I'm back from a brand that sells companion robot kits online, to families and hobbyists. They need a micro serial bus servo, one for each joint of the robot, and about 200,000 a year in all. Most of their returns are stripped gears: a child twists a powered arm, or a parcel lands on one. The joint must survive being forced, and must know its angle afterwards and at switch-on.

At 8.4 V they want 0.29 N m at stall, 750 degrees a second unloaded, and 300 degrees of travel. In steady use it holds 0.8 kg on a 10 mm lever. The bus gives 4.8 to 8.4 V, and one servo may draw 1 A at most. Mass is 9 g.

The limb frames are already tooled:
- The body slides between cheeks 12.3 mm apart, cut away from 10 mm behind its front face.
- Four 1.2 mm thread-forming screws enter its front by 1.8 mm, on a rectangle 9.2 wide and 11.7 high. The upper row is 5.9 below the output axis.
- The moving link is a fork. Its driven arm screws to eight 1.2 mm holes on an 8.6 mm circle. The far arm only needs guiding on the same axis, and they will draw it to suit us.
- Bus leads have three-way plugs of 1.25 mm pitch, and run from joint to joint through both cheeks.

Over everything, it may be 32 mm high and 28 mm deep. It has to meet IP42 and still turn freely at 60 °C, after a day in a delivery van. Owners should be able to change a broken output disc without opening the case.

They'll pay for a works cost of about 4.50 dollars, no more.

As usual we have our own toolroom, presses, lathes, moulding and assembly lines, with outside firms for castings, sintered and hobbed parts, springs, electronics, motors and bearings.

## Design

**What the joint has to stand**

The steady load is 0.8 kg × 9.81 × 10 mm = 0.0785 N m, about a quarter of stall. The real load case is the owner's hand, which can exceed any torque I can gear for. So something must give before the teeth do, and the angle must be read on the output side of it.

The cheeks settle the width: 12 mm, or 10.4 mm inside 0.8 mm walls. Every gear and the motor must fit in that.

**Motor and gear train**

A brushed motor, 10 x 8 x 12 mm, suits the price. Laid across the case, its 12 mm don't fit in 10.4; stood upright, it needs a crown gear. I lay it front to back at the bottom, flats up and down. It gives 24,000 rpm unloaded and 2.2 mN m per ampere.

For 750 degrees a second (125 rpm) I can gear down by 192 at most. Five spur meshes of 37:11, 32:11, 25:9, 25:9 and 20:8 give 189:1, which makes 127 rpm. With 0.97 A and 72% efficiency, stall is 2.2 × 0.97 × 189 × 0.72 = 290 mN m.

In one line the five centre distances add up to 28.2 mm, and the case would be about 39 mm high. So I fold the train onto two pins, with the first and third gears on one, and the second and the clutch gear on the other. Motor and output are then 17.6 mm apart, and the case is 28.5 mm high.

Steel gears would survive more abuse, but the output gear's toothed wheel alone would grow from about 0.3 g to 1.7 g, and they cost more than moulded ones. I choose acetal, moulded to size, and make the wheels wider toward the output: 0.8, 0.8, 1.1, 2.9 and 4.3 mm. The last mesh has module 0.45, and its 9.86 mm wheel leaves 0.14 mm to the wall at its rear edge, where the room's corner is rounded. The pinions have thickened teeth and full root fillets.

The two fast meshes get 0.05 mm of backlash and 0.087 mm of root clearance. From 20 to 60 °C, acetal over the first 5.9 mm centre distance grows by 5.9 × 0.00011 × 40 = 0.026 mm, which leaves both open.

**What gives when an arm is twisted**

A clutch at the output would need 2.5 times the torque of one a mesh earlier, so I put it in the fourth gear. Twelve dogs on the wheel, 0.2 mm high with 55 degree ramps, sit in grooves of the pinion. A coil spring for 26 N needs wire of about 0.6 mm, and two turns of that are already solid at the 1.2 mm available. Five disc springs, stacked alternately, are 1.65 mm high when free, 1.2 fitted and 0.75 flat, so the 0.2 mm lift fits.

At the skip they press with about 30 N. With grease, 30 N × 2.3 mm × tan(55° + 7°) is 0.13 N m, or 0.33 N m at the horn before the last mesh's loss.

**Output, angle and the far arm**

Glass-filled nylon makes a poor running surface, so ball bearings carry the output: 5 x 8 x 2 in front and 4 x 7 x 2 behind, 12.85 mm apart between centres. At stall the last mesh carries 0.29 / 0.00457 = 63 N round the wheel, or 71 N along its 27 degree line of pressure, of which the rear bearing takes about 53 N.

The horn is moulded with its shaft, which ends in a spline in the output gear. One of 16 flutes is left out, so it fits one way only. At stall the spline's 3.8 mm core, with the screw's hole through it, bears 28 MPa of shear. A 1.2 x 16 screw from the front holds the horn, so an owner can change it. Two stays on the front cover stop the gear if someone pulls.

A magnet, 2.5 mm across and 1 mm thick, is pressed into the output gear's tail, and a sensor chip on the board reads it across 0.4 mm. The chip reads all 360 degrees, doesn't wear, and knows its angle at switch-on. A hollow potentiometer is cheaper but reads only 333, and would lose an arm forced into its blind gap. By calculation the chip gets about 85 mT, and it needs 40. The horn's screw is seated only 0.7 mm deep, so that it ends 0.4 mm in front of the magnet; a longer one would push the magnet out. The magnet may sit at any angle, because the controller stores the zero at the final test.

Behind the case, an 8 mm disc turns freely on a hollow pivot and guides the fork's far arm. A second driven disc would need a shaft through the board, for no torque.

**A case with two open ends**

Gears go in from the front, motor and board from behind. A tub with one cover would bury one set under the other, so I use a middle case with a cover at each end. All three are moulded in PA6-GF30. ABS is cheaper, but softer, and these thin walls must hold pressed bearings and pins, and screw threads.

At this volume I want moulds without slides. The socket windows therefore run out into the rear seam, and two tapered core pins meet in each screw's channel. Four 1.2 x 18 screws pass from behind through the middle case and form 3 mm of thread in the front cover. Stepped lips, 0.4 mm high, cover most of the front seam and nearly half of the rear one.

The gear pins are bearing steel, 0.8 and 1 mm thick, pressed in at both ends.

**Board and leads**

The board is 10 x 18.35 x 0.8 mm and ends just above the motor. Two hexagonal pegs crush into its holes and keep the sensor on the output axis. Two sockets stand back to back, wired in parallel, one facing each cheek. Two short soldered wires feed the motor, and no wire inside the servo crosses the joint. A 2 A fuse and a surge suppressor protect the supply.

**Assembly and service**

The motor, with its pinion on, and then the soldered board are pressed into the middle case from behind. I turn the case over and fit the rear bearing, pins, output gear with its magnet, clutch, and third, second and first gears. The front cover, with its bearing, grips the pins, so the case can be turned again for the rear cover, four screws and the idler. The horn goes on last.

**Check against the brief**

Three changes named here, stronger gears, a surer hold for the magnet and a thermal cut-out for the motor, aren't yet in the model that follows, nor is the controller's program. All hold up its release, and so do the brand's answers on mass and on its host's current limit.

- Speed: to be tested. At the motor's unloaded speed the gearing gives 127 rpm or 763 degrees a second, under 2% in hand, and the gears' drag will take some of that. If speed or stall torque falls short, the motor must change, since another ratio only trades one for the other.
- Stall torque: 0.29 N m by calculation, with nothing in hand; to be tested. The motor then takes 0.97 A and the logic up to 0.05 A, which through a plain regulator could pass the 1 A limit by 0.02 A. So a step-down converter feeds the logic: 0.97 + 3.3 × 0.05 / (8.4 × 0.8) = 0.995 A. Motors differ by more than the 0.005 A left, so the controller must also hold the total to 1 A. That is to be tested, as is the supply's low end of 4.8 V.
- Steady load: 0.0785 N m is 27% of stall; heating to be tested.
- Travel: met, 300 degrees. There are no hard stops, so the controller must hold the range.
- Size: met. The body is 12 mm wide (limit 12.3) and 28.5 high (32), and 24.8 deep (28) from horn to idler screw.
- Mass: missed. Bought parts and pins come to 4.9 g, and with about 4.8 g for mouldings and board I expect 9.7 g, with the three changes still to be weighed. The walls are thin already: will the brand take 10 g?
- Frame screws, link holes and plugs: met. The frame's screws go 1.8 mm into holes 2 mm deep, 9.2 x 11.7 mm apart; the disc has eight of 1.2 mm on an 8.6 mm circle; the 1.25 mm sockets start 13.6 mm back, and the cheeks end at 10. Only 0.4 mm of plastic lies behind the frame screws' holes, so longer screws in the upper row would reach a gear. The link holes go right through the disc, 0.2 mm in front of the case, so screws mustn't stand out behind it.
- Surviving a forced arm: missed at 60 °C by calculation; to be tested, warm first. If one tooth took everything, I estimate 65 MPa at its root at stall and about 75 at the skip, where acetal yields at 70. I rely on the teeth bending enough to share the load. Even shared, the skip leaves 54, and at 60 °C acetal yields near 50. Gears loaded beyond that must be of a stronger plastic such as PEEK. Its price, the load its stiffer teeth still share, the clutch's friction and the hot staking of the clutch's stem inside an acetal wheel must be worked out. The skip is only 5 to 12% above stall and depends on friction, so each clutch is checked. After one second the controller must cut a stall back to 0.26 A, the steady load's current. If it fails, 8 W could burn a child without blowing the 2 A fuse, so the motor must get a thermal cut-out. Its fit in the 1.4 mm behind the motor, and how hot the case gets before it opens, are to be checked. A parcel's blow also loads the shaft and the frame screws; that isn't shown, and must be worked out.
- Angle after forcing and at switch-on: right by layout but not shown when warm. The sensor is on the output and reads all 360 degrees. With no stops, an arm can be forced past the 300 degrees of travel, and a potentiometer would be blind for 27 of the rest. What the motor's stray field and the steel near the magnet do to the reading is to be tested, as is the magnet's grip in warm acetal, since a magnet that slips loses the zero. Heat takes 0.011 mm of its 0.03 mm press, and moulding tolerance up to 0.02, so glue or a key must hold it too.
- 60 °C: open. In the third and fourth meshes growth takes 0.022 of the 0.036 mm backlash, and the 0.02 mm moulding tolerance could take the rest. Their play must be worked out, widened if need be, and tested.
- IP42: to be tested. There are no gaskets, and the windows and the rear seam's bottom, which has no lip, are the weak places. If they leak, they need seals.
- Changing the disc: met, one screw once the arm is off.
- Joint to joint leads: met in fit, but a socket bears 1 A, which all servos on a chain share. A single stalled servo uses all of it. Two could overheat it, so the brand's host must limit each chain to 1 A, and share that out among the servos by command, or one stall could cut off every arm.
- Cost: not costed, and must be, against the 4.50 dollars, before release. Moulded gears, moulds without slides and the brushed motor serve it; the sensor chip with its magnet, the step-down converter and the three changes above add to it.

design.py (build123d, millimetres) builds the pieces and their assembly, and ends with product, the parts list, where each made piece names the folder of its shop programs. Its other words: bodies: what moves as one, the first standing still; joins: how the copies of a body hold; joints: a tree, each at 0 in the pose drawn; flexible: thin and springy; couples: gears, screws, belts and cables; cables: drawn only; order: each copy with the way it comes from, and how far; show: about six seconds of the product at work; set: formed after fitting; part_of: the larger machine; yearly: how many are made in a year; spec: the ratings, loads, sizes and flows of such a product; drives: what moves each axis; tools: tool points with their payload. Part 1 of 2:

FILE: design.py
"""Micro serial bus robot servo: 9 g, 300 degrees, 0.29 N m, acetal gears and an overload clutch.

Every piece is built as seen from behind: y is up, and z runs from the front face to the rear.
"""
import math
from collections import namedtuple

from build123d import *


# ---- Case
WIDTH, HEIGHT, DEPTH = 12, 28.5, 20.3
FRONT_SEAM, REAR_SEAM = 4, 17.2
CORNER, EDGE = 1.8, 0.35
INSIDE_EDGE = 0.25
FRONT_DRAFT, DRAFT, REAR_DRAFT = 2, 0.5, 1
WALL, REAR_WALL = 0.8, 0.9  # the second makes up for the draft of sides and top
LIP, LIP_HIGH, LIP_PLAY = 0.35, 0.4, 0.04  # stepped lips at both seams
LIP_END = 3.4  # the lips stop this far from each corner
LEAD_IN, SEAT_LEAD_IN = 0.15, 0.3
SCREW_INSET = 1.5
SCREW_X = WIDTH / 2 - SCREW_INSET
SCREWS = [(x, y) for y in (SCREW_INSET, HEIGHT - SCREW_INSET) for x in (-SCREW_X, SCREW_X)]
CORNERS = [(x, y) for y in (0, HEIGHT) for x in (-WIDTH / 2, WIDTH / 2)]
SCREW_BLOCK, SCREW_PILLAR = 2.9, 2.7  # corners round the screws, and in the rear cover
RELIEF, RELIEF_FLOOR, RELIEF_EDGE = 2.55, 19, 0.2
MOUNT_X, MOUNT_ROWS = 4.6, (4.9, 16.6)
MOUNTS = [(x, y) for y in MOUNT_ROWS for x in (-MOUNT_X, MOUNT_X)]
MOUNT_D, MOUNT_MOUTH = 1, 1.5  # for 1.2 mm thread-forming screws
MOUNT_DEEP, MOUNT_BOSS, BOSS_END = 2, 2.4, 2.4  # the second wheel runs close behind, so a screw may go in 1.8 at most
SOCKET_AT, WINDOW_HIGH, WINDOW_DEEP = 12.5, 5.6, 3.8
COVER_GATE_AT, COVER_GATE_MARK, GATE_MARK_DEEP, GATE_PIP = 14.3, 1.8, 0.2, 0.7
ZERO_LINE, ZERO_LINE_DEEP = 0.2, 0.1

# ---- Meshes: module, pressure angle, centre distance, teeth and tip radii of pinion and wheel, the pinion's thickness
# on its pitch circle, the heights of both root fillets, backlash and root clearance (in modules), and the way from pinion to wheel
Mesh = namedtuple("Mesh", "module angle centres counts tips thick fillets backlash clearance way")
UP, DOWN = 90, 270
FAST_BACKLASH, FAST_CLEARANCE = 0.2, 0.35  # the two meshes next to the motor run free when hot
BACKLASH, ROOT_CLEARANCE = 0.12, 0.15  # the three slow ones keep their teeth short and thick
FIRST_MESH = Mesh(0.25, 20, 5.9, (11, 37), (1.79, 4.64), 2.17, (0.25, 0.5), FAST_BACKLASH, FAST_CLEARANCE, UP)
SECOND_MESH = Mesh(0.25, 25, 5.3, (11, 32), (1.69, 4.11), 1.85, (0.6, 0.7), FAST_BACKLASH, FAST_CLEARANCE, UP)
THIRD_MESH = Mesh(0.3, 20, SECOND_MESH.centres, (9, 25), (1.77, 4.11), 1.86, (0.44, 0.6), BACKLASH, ROOT_CLEARANCE, DOWN)
FOURTH_MESH = THIRD_MESH._replace(way=UP)
LAST_MESH = Mesh(0.45, 25, 6.4, (8, 20), (2.34, 4.93), 1.8, (0.52, 0.58), BACKLASH, ROOT_CLEARANCE, UP)
RUNNING_PLAY, SLIP_PLAY = 0.05, 0.02  # teeth, clutch, bores, seats, hub lengths and pin centres need precision moulding, to 0.02
PRESS, LIGHT_PRESS, PIN_PRESS = 0.03, 0.02, 0.01  # how much larger a pressed part is than its seat
END_PLAY, PASSING = 0.1, 0.15  # for what is moulded to the usual 0.1
# The meshes give 189:1. From 24000 rpm and 2.2 mN m an ampere, at 72 % and the bridge's 0.97 A, come 127 rpm and 0.29 N m.
# Contact ratios are 1.52, 1.39, 1.23, 1.23 and 1.21, and stay above 1 with all play taken up.
# The gears are homopolymer acetal, which yields at 70 MPa. Its teeth give by up to 0.1, so the next pair takes a share: the roots
# bear at most 15 MPa at rated torque, 47 at stall and 54 when the clutch skips. Taken as rigid, one tooth would bear 65 at stall.

# ---- Axes, as heights above the bottom
OUTPUT_AT = HEIGHT - WIDTH / 2
LONG_PIN_AT = OUTPUT_AT - LAST_MESH.centres
SHORT_PIN_AT = LONG_PIN_AT - SECOND_MESH.centres
MOTOR_AT = SHORT_PIN_AT - FIRST_MESH.centres
TRAVEL, RATED_TORQUE, STALL_TORQUE = 300, 0.0785, 0.29  # the torques are 0.8 and 3 kg cm

# ---- Depths of the gears' front faces, and the widths of their wheels
FIRST_Z, FIRST_WIDE = 1.45, 0.8
SECOND_WIDE, THIRD_WIDE, CLUTCH_WIDE, OUTPUT_WIDE = 0.8, 1.1, 2.9, 4.3
THRUST_PLAY = 0.05  # at each of a pin's three thrust faces
WHEEL_GAP, OUTPUT_GAP = 0.2, 0.3  # the first is left between two wheels when both have floated toward each other
SECOND_Z = FIRST_Z + FIRST_WIDE + 3 * THRUST_PLAY + WHEEL_GAP
THIRD_Z = SECOND_Z + SECOND_WIDE + 4 * THRUST_PLAY + WHEEL_GAP
CLUTCH_Z = THIRD_Z + THIRD_WIDE + 3 * THRUST_PLAY + WHEEL_GAP
OUTPUT_Z = CLUTCH_Z + CLUTCH_WIDE + OUTPUT_GAP
MOTOR_PINION_Z, MOTOR_PINION_LONG = 1.3, 2  # a flat drives it, and the cover keeps it on
THRUST_RING, THRUST_INSET, BORE_LEAD = 0.05, 0.03, 0.1
GEAR_GATE_X, GEAR_GATE_MARK, SMALL_GATE_MARK, SMALL_PIP = 2.3, 1.3, 0.9, 0.4

# ---- Inside of the middle case
MOTOR_Z = 6.1
DECK = MOTOR_Z - WALL
BAY_FLOOR, BAY_WIDE, BAY_FOOT = 8.3, 3.9, 8.3  # the third gear's pinion runs down beside the motor
FLOOR = OUTPUT_Z + OUTPUT_WIDE + END_PLAY
CHAMBER_FOOT = 11.75
SCREW_WAISTS, WAIST_D = (MOTOR_Z, MOTOR_Z, FLOOR, FLOOR), 1.25
SCREW_NECK = 1.1  # the lower screws' channels open to the motor, whose can guides them on that side
POCKET_FOOT, POCKET_TOP = 0.82, 9.02  # at the mouth
GRIP_X, GRIP_WIDE, GRIP_RAMP = 2.4, 0.5, 1  # four ribs without draft press on the motor's flats
LEDGE_X, LEDGE_LONG, RIB = 4.4, 1, 0.8
PIN_Z, PIN_BOSS, REAR_PIN_BOSS = 0.55, 2.6, 2.2
SHORT_PIN_D, SHORT_PIN_LONG = 0.8, 9.5
LONG_PIN_D, LONG_PIN_LONG = 1, 14

# ---- Bearings: bore, outside, and the bore of the lip that stops the outer ring
Bearing = namedtuple("Bearing", "bore d lip")
FRONT_BEARING, REAR_BEARING = Bearing(5, 8, 6.3), Bearing(4, 7, 5.9)  # MR85 and MR74
BEARING_WIDE, RACE, BEARING_LIP = 2, 0.4, 0.3
STAY_X, STAY_FOOT, STAY_TIP = 3.25, (2.2, 1), (0.65, 0.8)  # two stays stop the output gear when the horn is pulled

# ---- Overload clutch. Five disc springs, stacked alternately, hold the wheel's dogs in the pinion's grooves.
# The stack is 1.65 free, 1.2 fitted (26 N) and flat at 0.75. Overload slides the wheel forward up the ramps, and at
# 1.0 (30 N) the dogs skip: greased, that is 0.13 N m here and 0.33 N m on the horn.
DOGS, DOG_HIGH, DOG_FOOT, DOG_RAMP, DOG_INNER, DOG_OUTER = 12, 0.2, 0.6, 55, 1.85, 2.75
DISCS, DISC_D, DISC_BORE, DISC_THICK, DISC_FREE, DISC_FITTED = 5, 5, 2.7, 0.15, 0.33, 0.24
STEM_D, STEM_HEAD, STEM_HEAD_HIGH, CLUTCH_WEB = 2.65, 3.7, 0.4, 0.6
SPRING_Z = CLUTCH_Z + STEM_HEAD_HIGH
DOG_Z = SPRING_Z + DISCS * DISC_FITTED + CLUTCH_WEB
CLUTCH_FLANGE = CLUTCH_Z + CLUTCH_WIDE - DOG_Z  # the pinion's flange lies flush in the wheel
WHEEL_GATE_X = 3

# ---- Horn. It is moulded with its shaft, which a spline and a screw from the front join to the output gear
HORN_D, HORN_THICK, HORN_GAP, HORN_EDGE = 11.8, 2, 0.2, 0.25
HORN_Z = -HORN_GAP - HORN_THICK
HORN_HOLES, HORN_CIRCLE, HORN_HOLE, HORN_MOUTH = 8, 8.6, 1.2, 1.7
HORN_CENTRE, HORN_CENTRE_MOUTH, HORN_CENTRE_DEEP = 1.85, 2.05, 0.7  # the screw's head lies just below the face, so its tip clears the magnet by 0.4
HORN_SEAT = HORN_Z + HORN_CENTRE_DEEP
HORN_NOTCH, HORN_NOTCH_DEEP = 0.4, 0.2
HORN_GATE_X, HORN_GATE_MARK = -2.2, 1.3
HORN_HUB, SHAFT_D = 5.8, 4.2  # the shaft's size at the gear
# Spline: one flute is left out, so the horn fits one way only. At stall its core bears 28 MPa of shear and its flanks 19
SPLINE_Z, SPLINE_END, SPLINE_ROOT, SPLINE_LEAD_IN = 9.1, 11.8, 3.8, 0.25
FLUTES, FLUTE_FLOOR, FLUTE_FLANK = 16, 0.25, 35
SHOULDER_D, TAIL_D, TAIL_END = 4.6, 3.5, 15.9  # the tail ends 0.4 in front of the sensor chip

# ---- Rear idler
IDLER_D, IDLER_THICK, IDLER_PLAY = 8, 1.6, 0.2
IDLER_HOLES, IDLER_CIRCLE, IDLER_HOLE = 4, 6, 0.8
IDLER_GATE_ANGLE = math.pi / IDLER_HOLES  # between two holes
PIVOT_D, PIVOT_BOSS_Z = 3.4, 18.3
PIVOT_HIGH = IDLER_THICK + IDLER_PLAY

# ---- Thread-forming screws: thread, length, head diameter, head height, cross recess
Screw = namedtuple("Screw", "d long head high recess")
CASE_SCREW = Screw(1.2, 18, 2, 0.8, "PH00")
HORN_SCREW = Screw(1.2, 16, 1.8, 0.5, "PH000")
IDLER_SCREW = Screw(1.7, 3.5, 4.4, 0.5, "PH00")
PILOT_IN_ACETAL, PILOT_IN_CASE = 0.8, 0.85  # as shares of the thread
SCREW_CLEAR, TIP_ROOM = 1.3, 0.5
RECESS_WIDE = {"PH00": 1.4, "PH000": 1.2}
RECESS_TIP, RECESS_SLOT, RECESS_SUNK = 0.4, 0.3, 0.65

# ---- Motor of the 10 x 8 x 12 size
MOTOR_D, MOTOR_FLATS, MOTOR_LONG, MOTOR_CAP = 10, 8, 12, 1.5
MOTOR_NOSE_D, MOTOR_SHAFT, MOTOR_FLAT = 4, 1, 0.35
MOTOR_END = MOTOR_Z + MOTOR_LONG
CAN_WALL, CAP_INSET, CAP_BOSS_D = 0.4, 0.1, 3
ARMATURE_D, ARMATURE_LONG, AIR_GAP, COMMUTATOR_D = 6, 6.5, 0.2, 1.8
TAG_X, TAG_Y, TAG_WIDE, TAG_THICK, TAG_HIGH = 3, 1, 0.9, 0.25, 0.6

# ---- Board, sensor and sockets
BOARD_THICK, BOARD_HALF, BOARD_FOOT, BOARD_TOP, BOARD_NOTCH = 0.8, 5, 9.15, 27.5, 1.6
BOARD_BACK = REAR_SEAM + BOARD_THICK
CRUSH, CRUSH_WIDE, CRUSH_HIGH = 0.04, 0.25, 0.3  # slender ridges that give on board and motor
# The board is pressed onto two hexagonal pegs, whose corners crush in its holes. They keep the sensor on the output's axis
PEG_X, PEG_AT, PEG_D, PEG_CORNERS, PEG_OVER, PEG_POST = 3.5, 16.7, 1, 1.09, 0.3, 1.6
PEGS = [(-PEG_X, PEG_AT), (PEG_X, PEG_AT)]
MOTOR_PAD_AT = 10.5
SENSOR_WIDE, SENSOR_THICK, MAGNET_D, MAGNET_THICK = 3, 0.9, 2.5, 1
PITCH, CONTACT, CONTACT_HIGH = 1.25, 0.32, 2.1  # 1.25 mm PicoBlade-type header
SOCKET_WIDE, SOCKET_HIGH, SOCKET_LONG, SOCKET_FOOT = 5.5, 3.4, 4.2, 0.2
SOCKET_MOUTH, MOUTH_WIDE, MOUTH_HIGH, MOUTH_DEEP, SOCKET_SLOT = 5.2, 4.5, 2.6, 3.2, 0.3
LEG_X, LEG_HOLE, LEG_OVER, CONTACT_BACK = 0.65, 0.55, 0.5, 0.9
SOCKET_PLAY = 0.2
MOTOR_WIRE = 0.6  # 30 AWG

BASE = (Align.CENTER, Align.CENTER, Align.MIN)


def lean(length, angle=DRAFT):
    return length * math.tan(math.radians(angle))


def rearward(z):
    return Plane.XY.offset(z)


def forward(z):
    return Plane((0, 0, z), x_dir=(-1, 0, 0), z_dir=(0, 0, -1))


def polar(r, angle):
    return r * math.cos(angle), r * math.sin(angle)


def involute(angle):
    return math.tan(angle) - angle


Teeth = namedtuple("Teeth", "count base root foot tip half first")


def gear_pair(mesh):
    """Pinion and wheel of a mesh. The pinion shows the wheel a tooth, and the wheel shows it a gap."""
    angle, both = math.radians(mesh.angle), sum(mesh.counts)
    working = math.acos(mesh.module * both / 2 * math.cos(angle) / mesh.centres)
    wheel_thick = math.pi + both * (involute(working) - involute(angle)) - mesh.backlash - mesh.thick
    firsts = math.radians(mesh.way), math.radians(mesh.way + 180 + 180 / mesh.counts[1])
    pair = []
    thicks = mesh.thick, wheel_thick
    for count, tip, mate_tip, thick, rounding, first in zip(mesh.counts, mesh.tips, reversed(mesh.tips), thicks, mesh.fillets, firsts):
        base = mesh.module * count / 2 * math.cos(angle)
        root = mesh.centres - mate_tip - mesh.clearance * mesh.module
        foot = max(base + mesh.module / 100, root + rounding * mesh.module)
        pair.append(Teeth(count, base, root, foot, tip, thick / count + involute(angle), first))
    return pair


MOTOR_PINION, FIRST_WHEEL = gear_pair(FIRST_MESH)
FIRST_PINION, SECOND_WHEEL = gear_pair(SECOND_MESH)
SECOND_PINION, THIRD_WHEEL = gear_pair(THIRD_MESH)
THIRD_PINION, CLUTCH_WHEEL = gear_pair(FOURTH_MESH)
CLUTCH_PINION, OUTPUT_WHEEL = gear_pair(LAST_MESH)


def gear_outline(teeth):
    """Involute flanks, joined by full root fillets that run tangent into them."""
    def half(r):
        return teeth.half - involute(math.acos(teeth.base / r))

    def side(r, middle, way):
        return Vector(polar(r, middle + way * half(r)))

    step, slant = 2 * math.pi / teeth.count, math.acos(teeth.base / teeth.foot)
    half_gap = step / 2 - half(teeth.foot)
    handle = 4 / 3 * (teeth.foot * math.cos(half_gap) - teeth.root) / math.cos(half_gap + slant)
    radii = [teeth.foot + (teeth.tip - teeth.foot) * share for share in (0, 0.12, 0.35, 0.65, 1)]
    with BuildSketch(mode=Mode.PRIVATE) as outline:
        with BuildLine():
            for k in range(teeth.count):
                middle = teeth.first + k * step
                Spline([side(r, middle, -1) for r in radii])
                ThreePointArc([side(teeth.tip, middle, way) for way in (-1, 0, 1)])
                Spline([side(r, middle, 1) for r in reversed(radii)])
                start, end, gap = side(teeth.foot, middle, 1), side(teeth.foot, middle + step, -1), middle + step / 2
                Bezier(start, start - polar(handle, gap - half_gap - slant), end - polar(handle, gap + half_gap + slant), end)
        make_face()
    return outline.sketch


def drafted(sketch, long, angle=DRAFT, radius=0.0):
    """An extrusion whose sides lean in, with its far edges rounded if a radius is given."""
    plane = Plane(sketch.faces()[0])
    with BuildPart(mode=Mode.PRIVATE) as body:
        extrude(sketch, long)
        draft([side for side in body.faces() if abs(side.normal_at().Z) < 0.5], plane, angle)
        if radius:
            fillet(body.faces().sort_by(Axis(plane.origin, plane.z_dir))[-1].edges(), radius)
    return body.part


def case_outline(plane, inset=0.0, foot=None, top=None, blocks=0.0):
    """The case's section, set in by inset; from foot to top if given, and less the screws' corner blocks."""
    foot, top = inset if foot is None else foot, HEIGHT - inset if top is None else top
    with BuildSketch(plane, mode=Mode.PRIVATE) as outline:
        with Locations((0, (foot + top) / 2)):
            RectangleRounded(WIDTH - 2 * inset, top - foot, CORNER - inset)
        if blocks:
            with Locations(*CORNERS):
                RectangleRounded(2 * blocks, 2 * blocks, blocks - SCREW_INSET, mode=Mode.SUBTRACT)
    return outline.sketch


def band(plane, wide, foot, top):
    with BuildSketch(plane, mode=Mode.PRIVATE) as outline:
        with Locations((0, (foot + top) / 2)):
            Rectangle(wide, top - foot)
    return outline.sketch


def lip_outline(plane, play=0.0, rear=False):
    """The lip on the inner half of the walls; with play, the rebate that takes it. The rear one spares windows and motor."""
    inset = (REAR_WALL if rear else WALL) - LIP / 2
    gap = WINDOW_HIGH / 2 + LIP_HIGH
    runs = [(LIP_END, SOCKET_AT - gap), (SOCKET_AT + gap, HEIGHT - LIP_END)] if rear else [(LIP_END, HEIGHT - LIP_END)]
    with BuildSketch(plane, mode=Mode.PRIVATE) as lips:
        for start, end in runs:
            with Locations((0, (start + end) / 2)), GridLocations(WIDTH - 2 * inset, 0, 2, 1):
                Rectangle(LIP + 2 * play, end - start + 4 * play)
        with Locations(*[(0, y) for y in ([HEIGHT - inset] if rear else [inset, HEIGHT - inset])]):
            Rectangle(WIDTH - 2 * LIP_END + 4 * play, LIP + 2 * play)
    return lips.sketch


def round_pocket(plane, wall, axis_at, foot, top):
    """A room whose outer end is round about an axis, so that the corners stay solid round the screws."""
    with BuildSketch(plane, mode=Mode.PRIVATE) as pocket:
        SlotCenterPoint((0, HEIGHT / 2), (0, axis_at), WIDTH - 2 * wall)
        add(case_outline(Plane.XY, wall, foot, top), mode=Mode.INTERSECT)
    return pocket.sketch


def screw_necks(plane, wide):
    """Openings from the lower screws' channels into the motor's pocket, where a wall would be only a skin."""
    necks = []
    for x, y in SCREWS[:2]:
        with BuildSketch(plane, mode=Mode.PRIVATE) as neck:
            with Locations(Location((x, y), math.degrees(math.atan2(MOTOR_AT - y, -x)))):
                Rectangle(SCREW_CLEAR, wide, align=(Align.MIN, Align.CENTER))
        necks.append(neck.sketch)
    return necks


def bore(plane, points, d, deep, mouth=None):
    """Cutters for holes with a 45 degree lead-in, sunk along the plane's normal."""
    lead = LEAD_IN if mouth is None else (mouth - d) / 2
    with BuildPart(mode=Mode.PRIVATE) as cutters:
        with Locations(plane), Locations(*points):
            Cylinder(d / 2, deep, align=BASE)
            Cone(d / 2 + lead, d / 2, lead, align=BASE)
    return cutters.part


def gate_mark(at, d, pip=GATE_PIP):
    """Cutter for the dimple that keeps a pin gate's pip level with the face."""
    with BuildPart(mode=Mode.PRIVATE) as dimple:
        with Locations(at):
            Cone(d / 2, d / 2 - GATE_MARK_DEEP, GATE_MARK_DEEP, align=BASE)
            Cylinder(pip / 2, GATE_MARK_DEEP, align=BASE, mode=Mode.SUBTRACT)
    return dimple.part


def dogs(plane, play=0.0):
    """The clutch's radial ridges, with a ramp on each side; with play, the grooves that take them."""
    with BuildPart(mode=Mode.PRIVATE) as ridges:
        for k in range(DOGS):
            with BuildSketch(Plane.YZ.rotated((0, 0, 360 * k / DOGS)).offset(DOG_INNER - 4 * play)):
                Trapezoid(DOG_FOOT, DOG_HIGH + play, DOG_RAMP, align=(Align.CENTER, Align.MIN))
            extrude(amount=DOG_OUTER)
        Cylinder(DOG_OUTER + PASSING, 2 * DOG_HIGH, align=BASE, mode=Mode.INTERSECT)
    return plane * ridges.part


def flutes(plane, press=0.0):
    """The spline's gaps on the horn's shaft; with press, the ribs that fill them in the output gear."""
    step, deep = 360 / FLUTES, SHAFT_D - SPLINE_ROOT
    mouth = FLUTE_FLOOR / 2 + lean(deep, FLUTE_FLANK)
    with BuildSketch(plane, mode=Mode.PRIVATE) as gaps:
        with PolarLocations((SPLINE_ROOT - press) / 2, FLUTES - 1, UP + step, 360 - step):
            Polygon((0, -FLUTE_FLOOR / 2), (deep, -mouth), (deep, mouth), (0, FLUTE_FLOOR / 2), align=None)
    return gaps.sketch


def single_flat(plane, d, flat, play=0.0):
    """A D-shaped section, its flat so far above the axis; with play, the hole that takes it."""
    with BuildSketch(plane, mode=Mode.PRIVATE) as key:
        Circle((d + play) / 2)
        with Locations((0, flat + play / 2)):
            Rectangle(d, d, align=(Align.CENTER, Align.MIN), mode=Mode.SUBTRACT)
    return key.sketch


# ---------------------------------------------------------------- Case

def make_front_cover():
    with BuildPart() as cover:
        add(drafted(case_outline(forward(FRONT_SEAM)), FRONT_SEAM, FRONT_DRAFT, EDGE))
        add(drafted(case_outline(forward(FRONT_SEAM), WALL, blocks=SCREW_BLOCK), FRONT_SEAM - WALL, FRONT_DRAFT, INSIDE_EDGE), mode=Mode.SUBTRACT)
        extrude(lip_outline(forward(FRONT_SEAM), LIP_PLAY), LIP_HIGH + PASSING, mode=Mode.SUBTRACT)

        # Bosses for the bearing and the mounting holes
        with BuildSketch(rearward(WALL)):
            with Locations((0, OUTPUT_AT)):
                Circle(FRONT_BEARING.d / 2 + WALL)
            with Locations((0, OUTPUT_AT - FRONT_BEARING.d / 4)):
                Rectangle(WIDTH, WIDTH, align=(Align.CENTER, Align.MIN))
            for x, y in MOUNTS:
                SlotCenterPoint((math.copysign(WIDTH / 2, x), y), (x, y), MOUNT_BOSS)
            add(case_outline(Plane.XY, WALL / 2), mode=Mode.INTERSECT)
        extrude(amount=BOSS_END - WALL)

        # Stays on both sides of the horn's shaft
        for depth, size in ((BOSS_END, STAY_FOOT), (OUTPUT_Z - END_PLAY, STAY_TIP)):
            with BuildSketch(rearward(depth)):
                with Locations((STAY_X + lean(depth - BOSS_END), OUTPUT_AT)):
                    Rectangle(*size, align=(Align.MIN, Align.CENTER))
        mirror(loft(), Plane.YZ)

        # Seats of the pins, which grip so that the cover stays on; the long pin's is cut back to pass the first wheel
        with Locations((0, SHORT_PIN_AT, WALL)):
            Cylinder(PIN_BOSS / 2, FIRST_Z - THRUST_PLAY - WALL, align=BASE)
        with Locations((0, LONG_PIN_AT, WALL)):
            Cylinder(PIN_BOSS / 2, SECOND_Z - THRUST_PLAY - WALL, align=BASE)
            Box(RIB, PIN_BOSS - WALL / 2, BOSS_END - WALL, align=(Align.CENTER, Align.MIN, Align.MIN))
        with Locations((0, LONG_PIN_AT - LONG_PIN_D / 4, FIRST_Z - 2 * END_PLAY)):
            Box(PIN_BOSS, PIN_BOSS, SECOND_Z, align=(Align.CENTER, Align.MAX, Align.MIN), mode=Mode.SUBTRACT)
        for at, d, gear_z in ((SHORT_PIN_AT, SHORT_PIN_D, FIRST_Z), (LONG_PIN_AT, LONG_PIN_D, SECOND_Z)):
            add(bore(forward(gear_z - THRUST_PLAY), [(0, at)], d - PIN_PRESS, gear_z - THRUST_PLAY - PIN_Z + PASSING), mode=Mode.SUBTRACT)

        # Bearing seat behind the horn, screw pilots and mounting holes
        add(bore(rearward(0), [(0, OUTPUT_AT)], FRONT_BEARING.d - PRESS, BEARING_WIDE, FRONT_BEARING.d + 2 * SEAT_LEAD_IN), mode=Mode.SUBTRACT)
        with Locations((0, OUTPUT_AT)):
            Cylinder(FRONT_BEARING.lip / 2, BOSS_END, align=BASE, mode=Mode.SUBTRACT)
        pilot_floor = RELIEF_FLOOR - CASE_SCREW.long - TIP_ROOM
        add(bore(forward(FRONT_SEAM), SCREWS, PILOT_IN_CASE * CASE_SCREW.d, FRONT_SEAM - pilot_floor), mode=Mode.SUBTRACT)
        add(bore(rearward(0), MOUNTS, MOUNT_D, MOUNT_DEEP, MOUNT_MOUTH), mode=Mode.SUBTRACT)
        add(gate_mark((0, COVER_GATE_AT), COVER_GATE_MARK), mode=Mode.SUBTRACT)

        # Zero line along the top, by which the horn's notch is read
        with Locations(Location((0, HEIGHT, FRONT_SEAM), (-FRONT_DRAFT, 0, 0))):
            Box(ZERO_LINE, 2 * ZERO_LINE_DEEP, 3 * FRONT_SEAM, mode=Mode.SUBTRACT)
    return cover.part


def make_middle_case():
    long = REAR_SEAM - FRONT_SEAM
    back, room_floor = FLOOR + WALL, REAR_SEAM - SOCKET_FOOT - SOCKET_HIGH - PASSING
    boss_end = FLOOR + BEARING_WIDE + BEARING_LIP
    room_foot, room_top = (SOCKET_AT + way * (SOCKET_WIDE / 2 + SOCKET_PLAY) for way in (-1, 1))
    with BuildPart() as case:
        add(drafted(case_outline(rearward(FRONT_SEAM)), long))

        # Gear chamber: shallow over the motor, deep round clutch and output
        add(drafted(case_outline(rearward(FRONT_SEAM), WALL, top=LONG_PIN_AT, blocks=SCREW_BLOCK), DECK - FRONT_SEAM, radius=INSIDE_EDGE), mode=Mode.SUBTRACT)
        add(drafted(round_pocket(rearward(FRONT_SEAM), WALL, OUTPUT_AT, CHAMBER_FOOT, HEIGHT), FLOOR - FRONT_SEAM, radius=INSIDE_EDGE), mode=Mode.SUBTRACT)
        with BuildSketch(rearward(DECK)):
            with Locations((0, BAY_FOOT)):
                RectangleRounded(BAY_WIDE, LONG_PIN_AT - BAY_FOOT, INSIDE_EDGE, align=(Align.CENTER, Align.MIN))
        extrude(amount=BAY_FLOOR - DECK, mode=Mode.SUBTRACT)
        with BuildSketch(forward(FLOOR)):  # beside the clutch's pinion the floor steps forward, to keep its wall over the sockets
            add(band(Plane.XY, WIDTH - WALL, CHAMBER_FOOT, LONG_PIN_AT))
            with Locations((0, LONG_PIN_AT)):
                Circle(CLUTCH_PINION.tip + 2 * PASSING, mode=Mode.SUBTRACT)
        extrude(amount=back - room_floor)

        # From behind: motor pocket, room for the electronics, and coring between motor and chamber
        add(drafted(round_pocket(forward(REAR_SEAM), REAR_WALL, MOTOR_AT, POCKET_FOOT, POCKET_TOP), REAR_SEAM - MOTOR_Z), mode=Mode.SUBTRACT)
        for neck in screw_necks(forward(REAR_SEAM), SCREW_NECK + 2 * lean(REAR_SEAM - MOTOR_Z)):
            add(drafted(neck, REAR_SEAM - MOTOR_Z), mode=Mode.SUBTRACT)
        inside, slot_top = WIDTH - 2 * REAR_WALL, CHAMBER_FOOT - WALL + lean(REAR_SEAM - MOTOR_Z)
        add(drafted(case_outline(forward(REAR_SEAM), REAR_WALL, room_foot, blocks=SCREW_BLOCK), REAR_SEAM - back), mode=Mode.SUBTRACT)
        for wide, foot, top, floor in ((2 * (SOCKET_MOUTH + PASSING), room_foot, room_top, room_floor),  # room for the sockets
                                       (2 * LEDGE_X, MOTOR_AT, SOCKET_AT, room_floor),  # way between the lower ledges
                                       (inside, POCKET_TOP + WALL, slot_top, MOTOR_Z)):
            add(drafted(band(forward(REAR_SEAM), wide, foot, top), REAR_SEAM - floor), mode=Mode.SUBTRACT)

        # Seat of the short pin, and the walls of the bay, which bridge the coring
        with Locations((0, (POCKET_TOP + CHAMBER_FOOT) / 2)):
            bridge = CHAMBER_FOOT - POCKET_TOP - WALL / 2
            with Locations((0, 0, BAY_FLOOR)):
                Box(PIN_BOSS, bridge, PIN_Z + SHORT_PIN_LONG + WALL - BAY_FLOOR, align=BASE)
                Box(BAY_WIDE + 2 * WALL, bridge, WALL, align=BASE)
            with Locations((0, 0, MOTOR_Z)), GridLocations(BAY_WIDE + WALL, 0, 2, 1):
                Box(WALL, bridge, BAY_FLOOR - MOTOR_Z, align=BASE)

        # Ribs that grip the motor, each with a ramp to lead it in
        crest, foot = (MOTOR_FLATS - PRESS) / 2, MOTOR_FLATS / 2 + PASSING
        with BuildSketch(Plane.YZ.offset(GRIP_X - GRIP_WIDE / 2)):
            with Locations((MOTOR_AT, 0)):
                for way in (-1, 1):
                    Polygon(*[(way * y, z) for y, z in ((crest, MOTOR_Z), (foot, MOTOR_Z), (foot, room_floor), (crest, room_floor - GRIP_RAMP))][::way], align=None)
        mirror(extrude(amount=GRIP_WIDE), Plane.YZ)

        # Bosses for the rear bearing and the long pin, and ledges and pegs for the board
        with BuildSketch(rearward(back)):
            with Locations((0, OUTPUT_AT)):
                Circle(REAR_BEARING.d / 2 + WALL)
                Rectangle(WIDTH - 1.5 * WALL, RIB)
                Rectangle(RIB, WIDTH / 2 - 0.75 * WALL, align=(Align.CENTER, Align.MIN))
        extrude(amount=boss_end - back)
        for x, y in PEGS:
            with BuildSketch(rearward(back), mode=Mode.PRIVATE) as post:
                SlotCenterPoint((math.copysign(WIDTH / 2, x), y), (x, y), PEG_POST)
                Rectangle(WIDTH - 1.5 * WALL, 2 * HEIGHT, mode=Mode.INTERSECT)
            add(drafted(post.sketch, REAR_SEAM - back))
        with BuildSketch(rearward(REAR_SEAM)):
            with Locations(*PEGS):
                RegularPolygon(PEG_CORNERS / 2, 6)
        extrude(amount=BOARD_THICK + PEG_OVER)
        chamfer(case.edges().group_by(Axis.Z)[-1], PEG_OVER - END_PLAY)
        with Locations((0, LONG_PIN_AT, room_floor)):
            Cylinder(REAR_PIN_BOSS / 2, PIN_Z + LONG_PIN_LONG + WALL - room_floor, align=BASE)
        with Locations((0, OUTPUT_AT, boss_end)), GridLocations(2 * LEDGE_X + LEDGE_LONG, 0, 2, 1):
            Box(LEDGE_LONG, RIB, REAR_SEAM - boss_end, align=BASE)
        extrude(lip_outline(forward(FRONT_SEAM)), LIP_HIGH)
        extrude(lip_outline(rearward(REAR_SEAM), rear=True), LIP_HIGH)

        # Seats and holes
        add(bore(rearward(FLOOR), [(0, OUTPUT_AT)], REAR_BEARING.d - PRESS, BEARING_WIDE, REAR_BEARING.d + 2 * SEAT_LEAD_IN), mode=Mode.SUBTRACT)
        with Locations((0, OUTPUT_AT, FLOOR)):
            Cylinder(REAR_BEARING.lip / 2, boss_end - FLOOR, align=BASE, mode=Mode.SUBTRACT)
        add(bore(rearward(BAY_FLOOR), [(0, SHORT_PIN_AT)], SHORT_PIN_D - PIN_PRESS, PIN_Z + SHORT_PIN_LONG - BAY_FLOOR), mode=Mode.SUBTRACT)
        add(bore(rearward(FLOOR), [(0, LONG_PIN_AT)], LONG_PIN_D - PIN_PRESS, PIN_Z + LONG_PIN_LONG - FLOOR), mode=Mode.SUBTRACT)
        add(bore(forward(MOTOR_Z), [(0, MOTOR_AT)], MOTOR_NOSE_D - LIGHT_PRESS, WALL), mode=Mode.SUBTRACT)
        for (x, y), waist in zip(SCREWS, SCREW_WAISTS):  # two tapered pins meet in each screw's channel
            for plane, deep in ((forward(waist), waist - FRONT_SEAM), (rearward(waist), REAR_SEAM - waist)):
                with Locations(plane), Locations((x, y)):
                    Cone(WAIST_D / 2, WAIST_D / 2 + lean(deep), deep, align=BASE, mode=Mode.SUBTRACT)
        add(bore(forward(REAR_SEAM), SCREWS, CASE_SCREW.d, WALL, WAIST_D + 2 * LEAD_IN), mode=Mode.SUBTRACT)

        # Socket windows, open toward the rear cover
        window = band(forward(REAR_SEAM), 3 * WALL, SOCKET_AT - WINDOW_HIGH / 2, SOCKET_AT + WINDOW_HIGH / 2)
        with GridLocations(WIDTH, 0, 2, 1):
            add(drafted(window, WINDOW_DEEP), mode=Mode.SUBTRACT)
    return case.part


def make_rear_cover():
    inset = lean(REAR_SEAM - FRONT_SEAM)
    inside = DEPTH - WALL
    rim = case_outline(rearward(RELIEF_FLOOR)).wire()
    with BuildPart() as cover:
        add(drafted(case_outline(rearward(REAR_SEAM), inset), DEPTH - REAR_SEAM, REAR_DRAFT, EDGE))

        # Inside: room for board and motor, with a pillar under each screw's head, and the hollow between the corners
        for room in (case_outline(rearward(REAR_SEAM), REAR_WALL, MOTOR_AT, blocks=SCREW_PILLAR),
                     round_pocket(rearward(REAR_SEAM), REAR_WALL, MOTOR_AT, REAR_WALL, POCKET_TOP), *screw_necks(rearward(REAR_SEAM), SCREW_NECK)):
            add(drafted(room, BOARD_THICK + PASSING, REAR_DRAFT), mode=Mode.SUBTRACT)
        add(drafted(case_outline(rearward(REAR_SEAM), REAR_WALL, blocks=RELIEF + WALL), inside - REAR_SEAM, REAR_DRAFT, INSIDE_EDGE), mode=Mode.SUBTRACT)
        extrude(lip_outline(rearward(REAR_SEAM), LIP_PLAY, rear=True), LIP_HIGH + PASSING, mode=Mode.SUBTRACT)

        # Corner reliefs for the screw heads
        with BuildSketch(rearward(RELIEF_FLOOR)):
            with Locations(*CORNERS):
                RectangleRounded(2 * RELIEF, 2 * RELIEF, RELIEF - SCREW_INSET)
        extrude(amount=DEPTH - RELIEF_FLOOR, mode=Mode.SUBTRACT)
        floors = cover.edges().filter_by_position(Axis.Z, RELIEF_FLOOR - RUNNING_PLAY, RELIEF_FLOOR + RUNNING_PLAY)
        fillet([edge for edge in floors if rim.distance_to(edge @ 0.5) < WALL / 2], RELIEF_EDGE)
        add(bore(forward(RELIEF_FLOOR), SCREWS, SCREW_CLEAR, RELIEF_FLOOR - REAR_SEAM, SCREW_CLEAR + 2 * BORE_LEAD), mode=Mode.SUBTRACT)

        # Ribs that hold the board on its ledges and the motor on the deck, each with a ridge that crushes
        with BuildSketch(Plane.YZ.offset(LEDGE_X)):
            for at, face in ((OUTPUT_AT, BOARD_BACK), (BOARD_FOOT + RIB / 2, BOARD_BACK), (MOTOR_AT, MOTOR_END)):
                with Locations((at, face - CRUSH)):
                    Rectangle(CRUSH_WIDE, CRUSH_HIGH, align=(Align.CENTER, Align.MIN))
                with Locations((at, inside)):
                    Rectangle(RIB, inside - face + CRUSH - CRUSH_HIGH, align=(Align.CENTER, Align.MAX))
        mirror(extrude(amount=LEDGE_LONG), Plane.YZ)

        # Hollow pivot of the idler
        with Locations((0, OUTPUT_AT, PIVOT_BOSS_Z)):
            Cylinder(PIVOT_D / 2, DEPTH + PIVOT_HIGH - PIVOT_BOSS_Z, align=BASE)
        chamfer(cover.faces().sort_by(Axis.Z)[-1].edges(), LEAD_IN)
        add(bore(forward(DEPTH + PIVOT_HIGH), [(0, OUTPUT_AT)], PILOT_IN_CASE * IDLER_SCREW.d, DEPTH + PIVOT_HIGH - BOARD_BACK), mode=Mode.SUBTRACT)
    return cover.part


def make_horn():
    hub_end, journal = -THRUST_PLAY, (FRONT_BEARING.bore - SLIP_PLAY) / 2
    neck = SHAFT_D / 2 + lean(OUTPUT_Z - BOSS_END)
    with BuildPart() as horn:
        with Locations(forward(-HORN_GAP)):
            Cone(HORN_D / 2, HORN_D / 2 - lean(HORN_THICK), HORN_THICK, align=BASE)
        fillet(horn.edges().sort_by(Axis.Z)[0], HORN_EDGE)

        # Hub, journal, shaft and spline
        with BuildSketch(Plane.XZ):
            Polygon((0, -HORN_GAP), (HORN_HUB / 2, -HORN_GAP), (HORN_HUB / 2, hub_end), (journal, hub_end), (journal, BEARING_WIDE),
                    (neck, BOSS_END), (SHAFT_D / 2, OUTPUT_Z), (SHAFT_D / 2, SPLINE_END - SPLINE_LEAD_IN),
                    (SHAFT_D / 2 - SPLINE_LEAD_IN, SPLINE_END), (0, SPLINE_END), align=None)
        revolve(axis=Axis.Z)
        extrude(flutes(rearward(SPLINE_Z)), SPLINE_END - SPLINE_Z, mode=Mode.SUBTRACT)
        with Locations((0, 0, HORN_SEAT)):
            Cone(SCREW_CLEAR / 2, SCREW_CLEAR / 2 + lean(SPLINE_END - HORN_SEAT), SPLINE_END - HORN_SEAT, align=BASE, mode=Mode.SUBTRACT)

        holes = [polar(HORN_CIRCLE / 2, 2 * math.pi * k / HORN_HOLES) for k in range(HORN_HOLES)]
        add(bore(rearward(HORN_Z), holes, HORN_HOLE, HORN_THICK, HORN_MOUTH), mode=Mode.SUBTRACT)
        add(bore(rearward(HORN_Z), [(0, 0)], HORN_CENTRE, HORN_CENTRE_DEEP, HORN_CENTRE_MOUTH), mode=Mode.SUBTRACT)
        add(gate_mark((HORN_GATE_X, 0, HORN_Z), HORN_GATE_MARK), mode=Mode.SUBTRACT)
        with Locations((0, HORN_D / 2, HORN_Z)):
            Box(HORN_NOTCH, 2 * HORN_NOTCH_DEEP, HORN_THICK, align=BASE, mode=Mode.SUBTRACT)
    return horn.part


def make_idler():
    """The free disc that carries the far arm of a U-bracket."""
    with BuildPart() as idler:
        Cone(IDLER_D / 2, IDLER_D / 2 - lean(IDLER_THICK), IDLER_THICK, align=BASE)
        fillet(idler.edges().sort_by(Axis.Z)[-1], HORN_EDGE)
        add(bore(rearward(0), [(0, 0)], PIVOT_D + IDLER_PLAY, IDLER_THICK), mode=Mode.SUBTRACT)
        holes = [polar(IDLER_CIRCLE / 2, 2 * math.pi * k / IDLER_HOLES) for k in range(IDLER_HOLES)]
        add(bore(forward(IDLER_THICK), holes, IDLER_HOLE, IDLER_THICK), mode=Mode.SUBTRACT)
        add(gate_mark(polar(IDLER_CIRCLE / 2, IDLER_GATE_ANGLE), GEAR_GATE_MARK), mode=Mode.SUBTRACT)
    return idler.part


# ---------------------------------------------------------------- Gears

def make_motor_pinion():
    with BuildPart() as pinion:
        extrude(gear_outline(MOTOR_PINION), MOTOR_PINION_LONG)
        extrude(single_flat(Plane.XY, MOTOR_SHAFT, MOTOR_FLAT, -LIGHT_PRESS), MOTOR_PINION_LONG, mode=Mode.SUBTRACT)
        with Locations(forward(MOTOR_PINION_LONG)):
            Cone(MOTOR_SHAFT / 2 + LEAD_IN, 0, MOTOR_SHAFT / 2 + LEAD_IN, align=BASE, mode=Mode.SUBTRACT)
    return pinion.part


def compound_gear(wheel, wide, pinion, long, pin):
    """Wheel in front, pinion behind, ending in a thrust ring."""
    with BuildPart() as gear:
        extrude(gear_outline(wheel), wide)
        extrude(gear_outline(pinion), long - THRUST_RING)
        Cylinder(pinion.root - THRUST_INSET, long, align=BASE)
        add(bore(forward(long), [(0, 0)], pin + RUNNING_PLAY, long, pin + 2 * BORE_LEAD), mode=Mode.SUBTRACT)
        add(gate_mark((GEAR_GATE_X, 0), GEAR_GATE_MARK), mode=Mode.SUBTRACT)
    return gear.part


def make_first_gear():
    return compound_gear(FIRST_WHEEL, FIRST_WIDE, FIRST_PINION, THIRD_Z - THRUST_PLAY - FIRST_Z, SHORT_PIN_D)


def make_second_gear():
    return compound_gear(SECOND_WHEEL, SECOND_WIDE, SECOND_PINION, CLUTCH_Z - THRUST_PLAY - SECOND_Z, LONG_PIN_D)


def make_third_gear():
    return compound_gear(THIRD_WHEEL, THIRD_WIDE, THIRD_PINION, BAY_FLOOR - THRUST_PLAY - THIRD_Z, SHORT_PIN_D)


def make_clutch_wheel():
    """The springs lie in its front, and the dogs at the bottom of a recess in its back."""
    dog_z = DOG_Z - CLUTCH_Z
    with BuildPart() as wheel:
        extrude(gear_outline(CLUTCH_WHEEL), CLUTCH_WIDE)
        add(bore(forward(CLUTCH_WIDE), [(0, 0)], 2 * DOG_OUTER + END_PLAY, CLUTCH_FLANGE), mode=Mode.SUBTRACT)
        add(dogs(rearward(dog_z)))
        add(bore(rearward(0), [(0, 0)], DISC_D + END_PLAY, dog_z - CLUTCH_WEB, DISC_D + END_PLAY + 2 * BORE_LEAD), mode=Mode.SUBTRACT)
        add(bore(forward(dog_z), [(0, 0)], STEM_D + RUNNING_PLAY, CLUTCH_WEB, STEM_D + 2 * BORE_LEAD), mode=Mode.SUBTRACT)
        add(gate_mark((WHEEL_GATE_X, 0), SMALL_GATE_MARK, SMALL_PIP), mode=Mode.SUBTRACT)
    return wheel.part


def make_clutch_pinion():
    """Its stem carries wheel and springs, and is staked hot over the last spring, against a stop."""
    long, stem = FLOOR - THRUST_PLAY - DOG_Z, DOG_Z - CLUTCH_Z
    with BuildPart() as pinion:
        Cylinder(DOG_OUTER, CLUTCH_FLANGE, align=BASE)
        extrude(gear_outline(CLUTCH_PINION), long - THRUST_RING)
        Cylinder(CLUTCH_PINION.root - THRUST_INSET, long, align=BASE)
        add(dogs(Plane.XY, RUNNING_PLAY), mode=Mode.SUBTRACT)
        with Locations((0, 0, -stem)):
            Cylinder(STEM_D / 2, stem, align=BASE)
            Cylinder(STEM_HEAD / 2, STEM_HEAD_HIGH, align=BASE)
        add(bore(forward(long), [(0, 0)], LONG_PIN_D + RUNNING_PLAY, long + stem, LONG_PIN_D + 2 * LEAD_IN), mode=Mode.SUBTRACT)
    return pinion.part


def make_output_gear():
    tail_z = FLOOR + BEARING_WIDE + END_PLAY
    with BuildPart() as gear:
        extrude(rearward(OUTPUT_Z) * gear_outline(OUTPUT_WHEEL), OUTPUT_WIDE)

        # Shoulder, rear journal and the magnet's tail
        with Locations((0, 0, OUTPUT_Z)):
            Cylinder(SHOULDER_D / 2, FLOOR - OUTPUT_Z, align=BASE)
            Cylinder((REAR_BEARING.bore - SLIP_PLAY) / 2, tail_z - OUTPUT_Z, align=BASE)
        chamfer(gear.edges().sort_by(Axis.Z)[-1], LEAD_IN)
        with Locations((0, 0, tail_z)):
            Cylinder(TAIL_D / 2, TAIL_END - tail_z, align=BASE)
        chamfer(gear.faces().sort_by(Axis.Z)[-1].edges(), LEAD_IN)

        # Socket for the horn's shaft: a plain pilot, then the spline's ribs, tight on their flanks, and the screw's hole in the floor
        add(bore(rearward(OUTPUT_Z), [(0, 0)], SHAFT_D + SLIP_PLAY, SPLINE_END - OUTPUT_Z, SHAFT_D + 2 * SPLINE_LEAD_IN), mode=Mode.SUBTRACT)
        extrude(flutes(rearward(SPLINE_Z + END_PLAY), PRESS), SPLINE_END - SPLINE_Z)
        with Locations((0, 0, SPLINE_Z)):
            Cone((SHAFT_D + SLIP_PLAY) / 2, SPLINE_ROOT / 2 - END_PLAY, 2 * SPLINE_LEAD_IN, align=BASE, mode=Mode.SUBTRACT)
        add(bore(rearward(SPLINE_END), [(0, 0)], PILOT_IN_ACETAL * HORN_SCREW.d, TAIL_END - SPLINE_END, SCREW_CLEAR), mode=Mode.SUBTRACT)
        add(bore(forward(TAIL_END), [(0, 0)], MAGNET_D - PRESS, MAGNET_THICK), mode=Mode.SUBTRACT)  # the magnet's seat
    return gear.part


def gear_pin(d, long):
    with BuildPart() as pin:
        Cylinder(d / 2, long, align=BASE)
        chamfer(pin.edges().filter_by(GeomType.CIRCLE), LEAD_IN)
    return pin.part


def make_short_pin():
    return gear_pin(SHORT_PIN_D, SHORT_PIN_LONG)


def make_long_pin():
    return gear_pin(LONG_PIN_D, LONG_PIN_LONG)


# ---------------------------------------------------------------- Board

BOARD_OUTLINE = [(BOARD_HALF, BOARD_FOOT), (BOARD_HALF, BOARD_TOP - 2 * BOARD_NOTCH), (BOARD_HALF - 2 * BOARD_NOTCH, BOARD_TOP)]
BOARD_OUTLINE += [(-x, y) for x, y in reversed(BOARD_OUTLINE)]
LEGS = [(x, SOCKET_AT + k * PITCH) for x in (-LEG_X, LEG_X) for k in (-1, 0, 1)]


def make_board():
    with BuildPart() as board:
        with BuildSketch():
            Polygon(*BOARD_OUTLINE, align=None)
            with Locations(*LEGS):
                Circle(LEG_HOLE / 2, mode=Mode.SUBTRACT)
            with Locations(*PEGS):
                Circle(PEG_D / 2, mode=Mode.SUBTRACT)
        extrude(amount=BOARD_THICK)
    return board.part


# ---------------------------------------------------------------- Bought parts

def motor_section(plane, inset=0.0):
    with BuildSketch(plane, mode=Mode.PRIVATE) as section:
        Circle(MOTOR_D / 2 - inset)
        Rectangle(MOTOR_D, MOTOR_FLATS - 2 * inset, mode=Mode.INTERSECT)
    return section.sketch


def make_motor_can():
    """Can, magnets and front bush, as one."""
    with BuildPart() as can:
        extrude(motor_section(Plane.XY), MOTOR_LONG - MOTOR_CAP)
        fillet(can.faces().sort_by(Axis.Z)[0].edges(), CAN_WALL)
        with Locations(forward(0)):
            Cylinder(MOTOR_NOSE_D / 2, WALL, align=BASE)
        chamfer(can.edges().sort_by(Axis.Z)[0], LEAD_IN)
        with Locations((0, 0, CAN_WALL)):
            Cylinder(ARMATURE_D / 2 + AIR_GAP, MOTOR_LONG, align=BASE, mode=Mode.SUBTRACT)
        Cylinder((MOTOR_SHAFT + SLIP_PLAY) / 2, 2 * MOTOR_LONG, mode=Mode.SUBTRACT)
    return can.part


def make_motor_cap():
    with BuildPart() as cap:
        extrude(motor_section(forward(MOTOR_LONG), CAP_INSET), MOTOR_CAP)
        chamfer(cap.faces().sort_by(Axis.Z)[-1].edges(), LEAD_IN)
        with Locations((0, 0, MOTOR_LONG)):
            Cylinder(CAP_BOSS_D / 2, TAG_HIGH, align=BASE)
            with Locations((-TAG_X, TAG_Y), (TAG_X, TAG_Y)):
                Box(TAG_WIDE, TAG_THICK, TAG_HIGH, align=BASE)  # solder tags
        Cylinder((MOTOR_SHAFT + SLIP_PLAY) / 2, MOTOR_LONG, align=BASE, mode=Mode.SUBTRACT)
    return cap.part


def make_motor_rotor():
    """Shaft, wound three-pole armature and commutator, as one."""
    nose = MOTOR_PINION_Z - MOTOR_Z
    front, back = CAN_WALL + RUNNING_PLAY, MOTOR_LONG - MOTOR_CAP - RUNNING_PLAY
    with BuildPart() as rotor:
        with Locations((0, 0, nose)):
            Cylinder(MOTOR_SHAFT / 2, MOTOR_LONG - RUNNING_PLAY - nose, align=BASE)
        chamfer(rotor.edges().filter_by(GeomType.CIRCLE), BORE_LEAD)
        with Locations((0, MOTOR_FLAT, nose)):
            Box(MOTOR_SHAFT, MOTOR_SHAFT, MOTOR_PINION_LONG, align=(Align.CENTER, Align.MIN, Align.MIN), mode=Mode.SUBTRACT)
        with Locations((0, 0, front)):
            Cylinder(COMMUTATOR_D / 2, back - front, align=BASE)
        with BuildSketch(rearward(front + WALL)):
            Circle(ARMATURE_D / 2)
            with PolarLocations(ARMATURE_D / 2, 3, UP):
                Rectangle(ARMATURE_D / 2, WALL, mode=Mode.SUBTRACT)
        extrude(amount=ARMATURE_LONG)
    return rotor.part


def outer_ring(bearing):
    with BuildPart() as ring:
        Cylinder(bearing.d / 2, BEARING_WIDE, align=BASE)
        chamfer(ring.edges().filter_by(GeomType.CIRCLE), BORE_LEAD)
        Cylinder(bearing.d / 2 - RACE, BEARING_WIDE, align=BASE, mode=Mode.SUBTRACT)
        with Locations((0, 0, BEARING_WIDE / 2)):
            Cylinder(bearing.d / 2 - RACE, BEARING_WIDE - RACE)  # balls and cage, as one band
        Cylinder((bearing.bore + RUNNING_PLAY) / 2 + RACE, BEARING_WIDE, align=BASE, mode=Mode.SUBTRACT)
    return ring.part


def inner_ring(bearing):
    with BuildPart() as ring:
        Cylinder(bearing.bore / 2 + RACE, BEARING_WIDE, align=BASE)
        Cylinder(bearing.bore / 2, BEARING_WIDE, align=BASE, mode=Mode.SUBTRACT)
        chamfer(ring.edges().filter_by(GeomType.CIRCLE).group_by(SortBy.RADIUS)[0], BORE_LEAD)
    return ring.part

def make_front_bearing_outer():
    return outer_ring(FRONT_BEARING)


def make_front_bearing_inner():
    return inner_ring(FRONT_BEARING)


def make_bearing_outer():
    return outer_ring(REAR_BEARING)


def make_bearing_inner():
    return inner_ring(REAR_BEARING)


def make_clutch_spring():
    """One disc spring as it sits, pressed down from its free height; its rim stands on z = 0."""
    with BuildPart() as disc:
        with BuildSketch(Plane.XZ):
            Polygon((DISC_D / 2, 0), (DISC_D / 2, DISC_THICK), (DISC_BORE / 2, DISC_FITTED), (DISC_BORE / 2, DISC_FITTED - DISC_THICK), align=None)
        revolve(axis=Axis.Z)
    return disc.part


def make_sensor():
    with BuildPart() as chip:
        with Locations(forward(0)):
            Box(SENSOR_WIDE, SENSOR_WIDE, SENSOR_THICK, align=BASE)
    return chip.part


def make_magnet():
    with BuildPart() as magnet:
        Cylinder(MAGNET_D / 2, MAGNET_THICK, align=BASE)
        chamfer(magnet.edges().filter_by(GeomType.CIRCLE), BORE_LEAD)
    return magnet.part


def make_socket():
    """Right-angle header: its legs stand on the y axis, and its mouth faces +x."""
    mouth = SOCKET_MOUTH - LEG_X
    middle = -SOCKET_FOOT - SOCKET_HIGH / 2
    with BuildPart() as socket:
        with Locations((mouth - SOCKET_LONG / 2, 0, middle)):
            Box(SOCKET_LONG, SOCKET_WIDE, SOCKET_HIGH)
        with Locations((mouth - SOCKET_LONG, 0, 0)):
            Box(SOCKET_LONG - MOUTH_DEEP, SOCKET_WIDE, SOCKET_FOOT, align=(Align.MIN, Align.CENTER, Align.MAX))
        with Locations((mouth - MOUTH_DEEP / 2, 0, middle)):
            Box(MOUTH_DEEP, MOUTH_WIDE, MOUTH_HIGH, mode=Mode.SUBTRACT)
            Box(MOUTH_DEEP, SOCKET_SLOT, SOCKET_HIGH, align=BASE, mode=Mode.SUBTRACT)  # key slot
        with Locations((0, 0, -CONTACT_HIGH)), GridLocations(0, PITCH, 1, 3):
            Box(2 * mouth, CONTACT, CONTACT, mode=Mode.SUBTRACT)
    return socket.part


def make_socket_contact():
    tip = SOCKET_MOUTH - LEG_X - CONTACT_BACK
    with BuildPart() as contact:
        with Locations((-CONTACT / 2, 0, -CONTACT_HIGH)):
            Box(tip + CONTACT / 2, CONTACT, CONTACT, align=(Align.MIN, Align.CENTER, Align.CENTER))
        with Locations((0, 0, -CONTACT_HIGH)):
            Box(CONTACT, CONTACT, CONTACT_HIGH + BOARD_THICK + LEG_OVER, align=BASE)
        chamfer(contact.faces().sort_by(Axis.X)[-1].edges(), CONTACT / 4)
    return contact.part


def cross_head_screw(screw):
    with BuildPart() as part:
        Cylinder(screw.head / 2, screw.high, align=BASE)
        fillet(part.edges().sort_by(Axis.Z)[-1], screw.high / 3)
        with Locations(forward(0)):
            Cylinder(screw.d / 2, screw.long, align=BASE)
        chamfer(part.edges().sort_by(Axis.Z)[0], LEAD_IN)
        for turn in (0, 90):
            with BuildSketch(Plane.XZ.rotated((0, 0, turn))):
                wing = [(RECESS_TIP / 2, screw.high - RECESS_SUNK), (RECESS_WIDE[screw.recess] / 2, screw.high)]
                Polygon(*wing, *[(-x, z) for x, z in reversed(wing)], align=None)
            extrude(amount=RECESS_SLOT / 2, both=True, mode=Mode.SUBTRACT)
    return part.part


def make_case_screw():
    return cross_head_screw(CASE_SCREW)


def make_horn_screw():
    return cross_head_screw(HORN_SCREW)


def make_idler_screw():
    return cross_head_screw(IDLER_SCREW)


# ---------------------------------------------------------------- Assembly

def place(height=0.0, depth=0.0, x=0.0, turn=0.0):
    """Stands a piece up with its z along the product's y."""
    return Location(Plane((x, depth, height), x_dir=(-1, 0, 0), z_dir=(0, 1, 0))) * Rot(0, 0, turn)


if __name__ == "__main__":
    screw, disc = make_case_screw(), make_clutch_spring()
    disc_places = [place(LONG_PIN_AT, SPRING_Z + k * DISC_FITTED) if k % 2 else
                   place(LONG_PIN_AT, SPRING_Z + (k + 1) * DISC_FITTED) * Rot(0, 180, 0) for k in range(DISCS)]
    socket, contact = make_socket(), make_socket_contact()
    assembly = Compound(children=[
        place() * make_middle_case(),  # Middle case-1
        place() * make_front_cover(),  # Front cover-1
        place() * make_rear_cover(),  # Rear cover-1
        *[place(y, RELIEF_FLOOR, x) * screw for x, y in SCREWS],  # Case screw
        place(MOTOR_AT, MOTOR_Z) * make_motor_can(),  # Motor can-1
        place(MOTOR_AT, MOTOR_Z) * make_motor_cap(),  # Motor cap-1
        place(MOTOR_AT, MOTOR_Z) * make_motor_rotor(),  # Motor rotor-1
        place(MOTOR_AT, MOTOR_PINION_Z) * make_motor_pinion(),  # Motor pinion-1
        place(SHORT_PIN_AT, PIN_Z) * make_short_pin(),  # Short pin-1
        place(LONG_PIN_AT, PIN_Z) * make_long_pin(),  # Long pin-1
        place(SHORT_PIN_AT, FIRST_Z) * make_first_gear(),  # First gear-1
        place(LONG_PIN_AT, SECOND_Z) * make_second_gear(),  # Second gear-1
        place(SHORT_PIN_AT, THIRD_Z) * make_third_gear(),  # Third gear-1
        place(LONG_PIN_AT, CLUTCH_Z) * make_clutch_wheel(),  # Clutch wheel-1
        place(LONG_PIN_AT, DOG_Z) * make_clutch_pinion(),  # Clutch pinion-1
        *[at * disc for at in disc_places],  # Clutch spring
        place(OUTPUT_AT) * make_output_gear(),  # Output gear-1
        place(OUTPUT_AT) * make_front_bearing_outer(),  # Front bearing outer-1
        place(OUTPUT_AT) * make_front_bearing_inner(),  # Front bearing inner-1
        place(OUTPUT_AT, FLOOR) * make_bearing_outer(),  # Bearing outer-1
        place(OUTPUT_AT, FLOOR) * make_bearing_inner(),  # Bearing inner-1
        place(OUTPUT_AT) * make_horn(),  # Horn-1
        place(OUTPUT_AT, HORN_SEAT) * Rot(0, 180, 0) * make_horn_screw(),  # Horn screw-1
        place(OUTPUT_AT, DEPTH + IDLER_PLAY / 2) * make_idler(),  # Idler-1
        place(OUTPUT_AT, DEPTH + PIVOT_HIGH) * make_idler_screw(),  # Idler screw-1
        place(0, REAR_SEAM) * make_board(),  # Board-1
        place(OUTPUT_AT, REAR_SEAM) * make_sensor(),  # Sensor-1
        place(OUTPUT_AT, TAIL_END - MAGNET_THICK) * make_magnet(),  # Magnet-1
        *[place(SOCKET_AT, REAR_SEAM, x, turn) * socket for x, turn in ((-LEG_X, 0), (LEG_X, 180))],  # Socket
        *[place(y, REAR_SEAM, x, 180 * (x > 0)) * contact for x, y in LEGS],  # Socket contact
    ])

CASE = {"material": "PA6-GF30", "finish": "#dddddb plastic"}
ACETAL = {"material": "acetal (POM)", "finish": "#e6e4df plastic"}
MOTOR = "brushed DC motor 10 x 8 x 12, carbon brushes, ring varistor, 8.4 V, 24000 rpm, stall 2.2 mN m at 1 A"
MR85, MR74 = "ball bearing MR85, 5 x 8 x 2", "ball bearing MR74, 4 x 7 x 2"
DISC = f"disc spring {DISC_D} x {DISC_BORE} x {DISC_THICK}, {DISC_FREE} high unloaded, 33 N flat"
SPRINGS = [f"Clutch spring-{k + 1}" for k in range(DISCS)]
SENSOR = "magnetic angle sensor chip, QFN 3 x 3 x 0.9, 3.3 V, reads 360 degrees from 40 mT"
MAGNET = f"disc magnet {MAGNET_D} x {MAGNET_THICK}, N35H, magnetised across its diameter"
SOCKET = "wire-to-board socket 1.25 mm, 3 way, right angle, 1 A"
FRONT, REAR = [0, -1, 0], [0, 1, 0]


def bought_screw(screw, head, grams, finish="nickel"):
    thread = {"male": True, "d": screw.d, "pitch": -0.4, "from": [0, 0, 0], "to": [0, 0, -screw.long]}
    return {"bought": f"thread-forming screw for plastics {screw.d} x {screw.long}, {head} head, cross recess {screw.recess}",
            "material": "steel, nickel plated", "finish": finish, "grams": grams, "threads": [thread]}


def hinge(name, height, depth, **more):
    return {"name": name, "type": "hinge", "on": "case", "moves": name, "at": [0, depth, height], "axis": REAR, **more}


def mesh(follows, drive, pinion, wheel, between):
    return {"follows": follows, "drive": drive, "ratio": -wheel.count / pinion.count, "between": between}
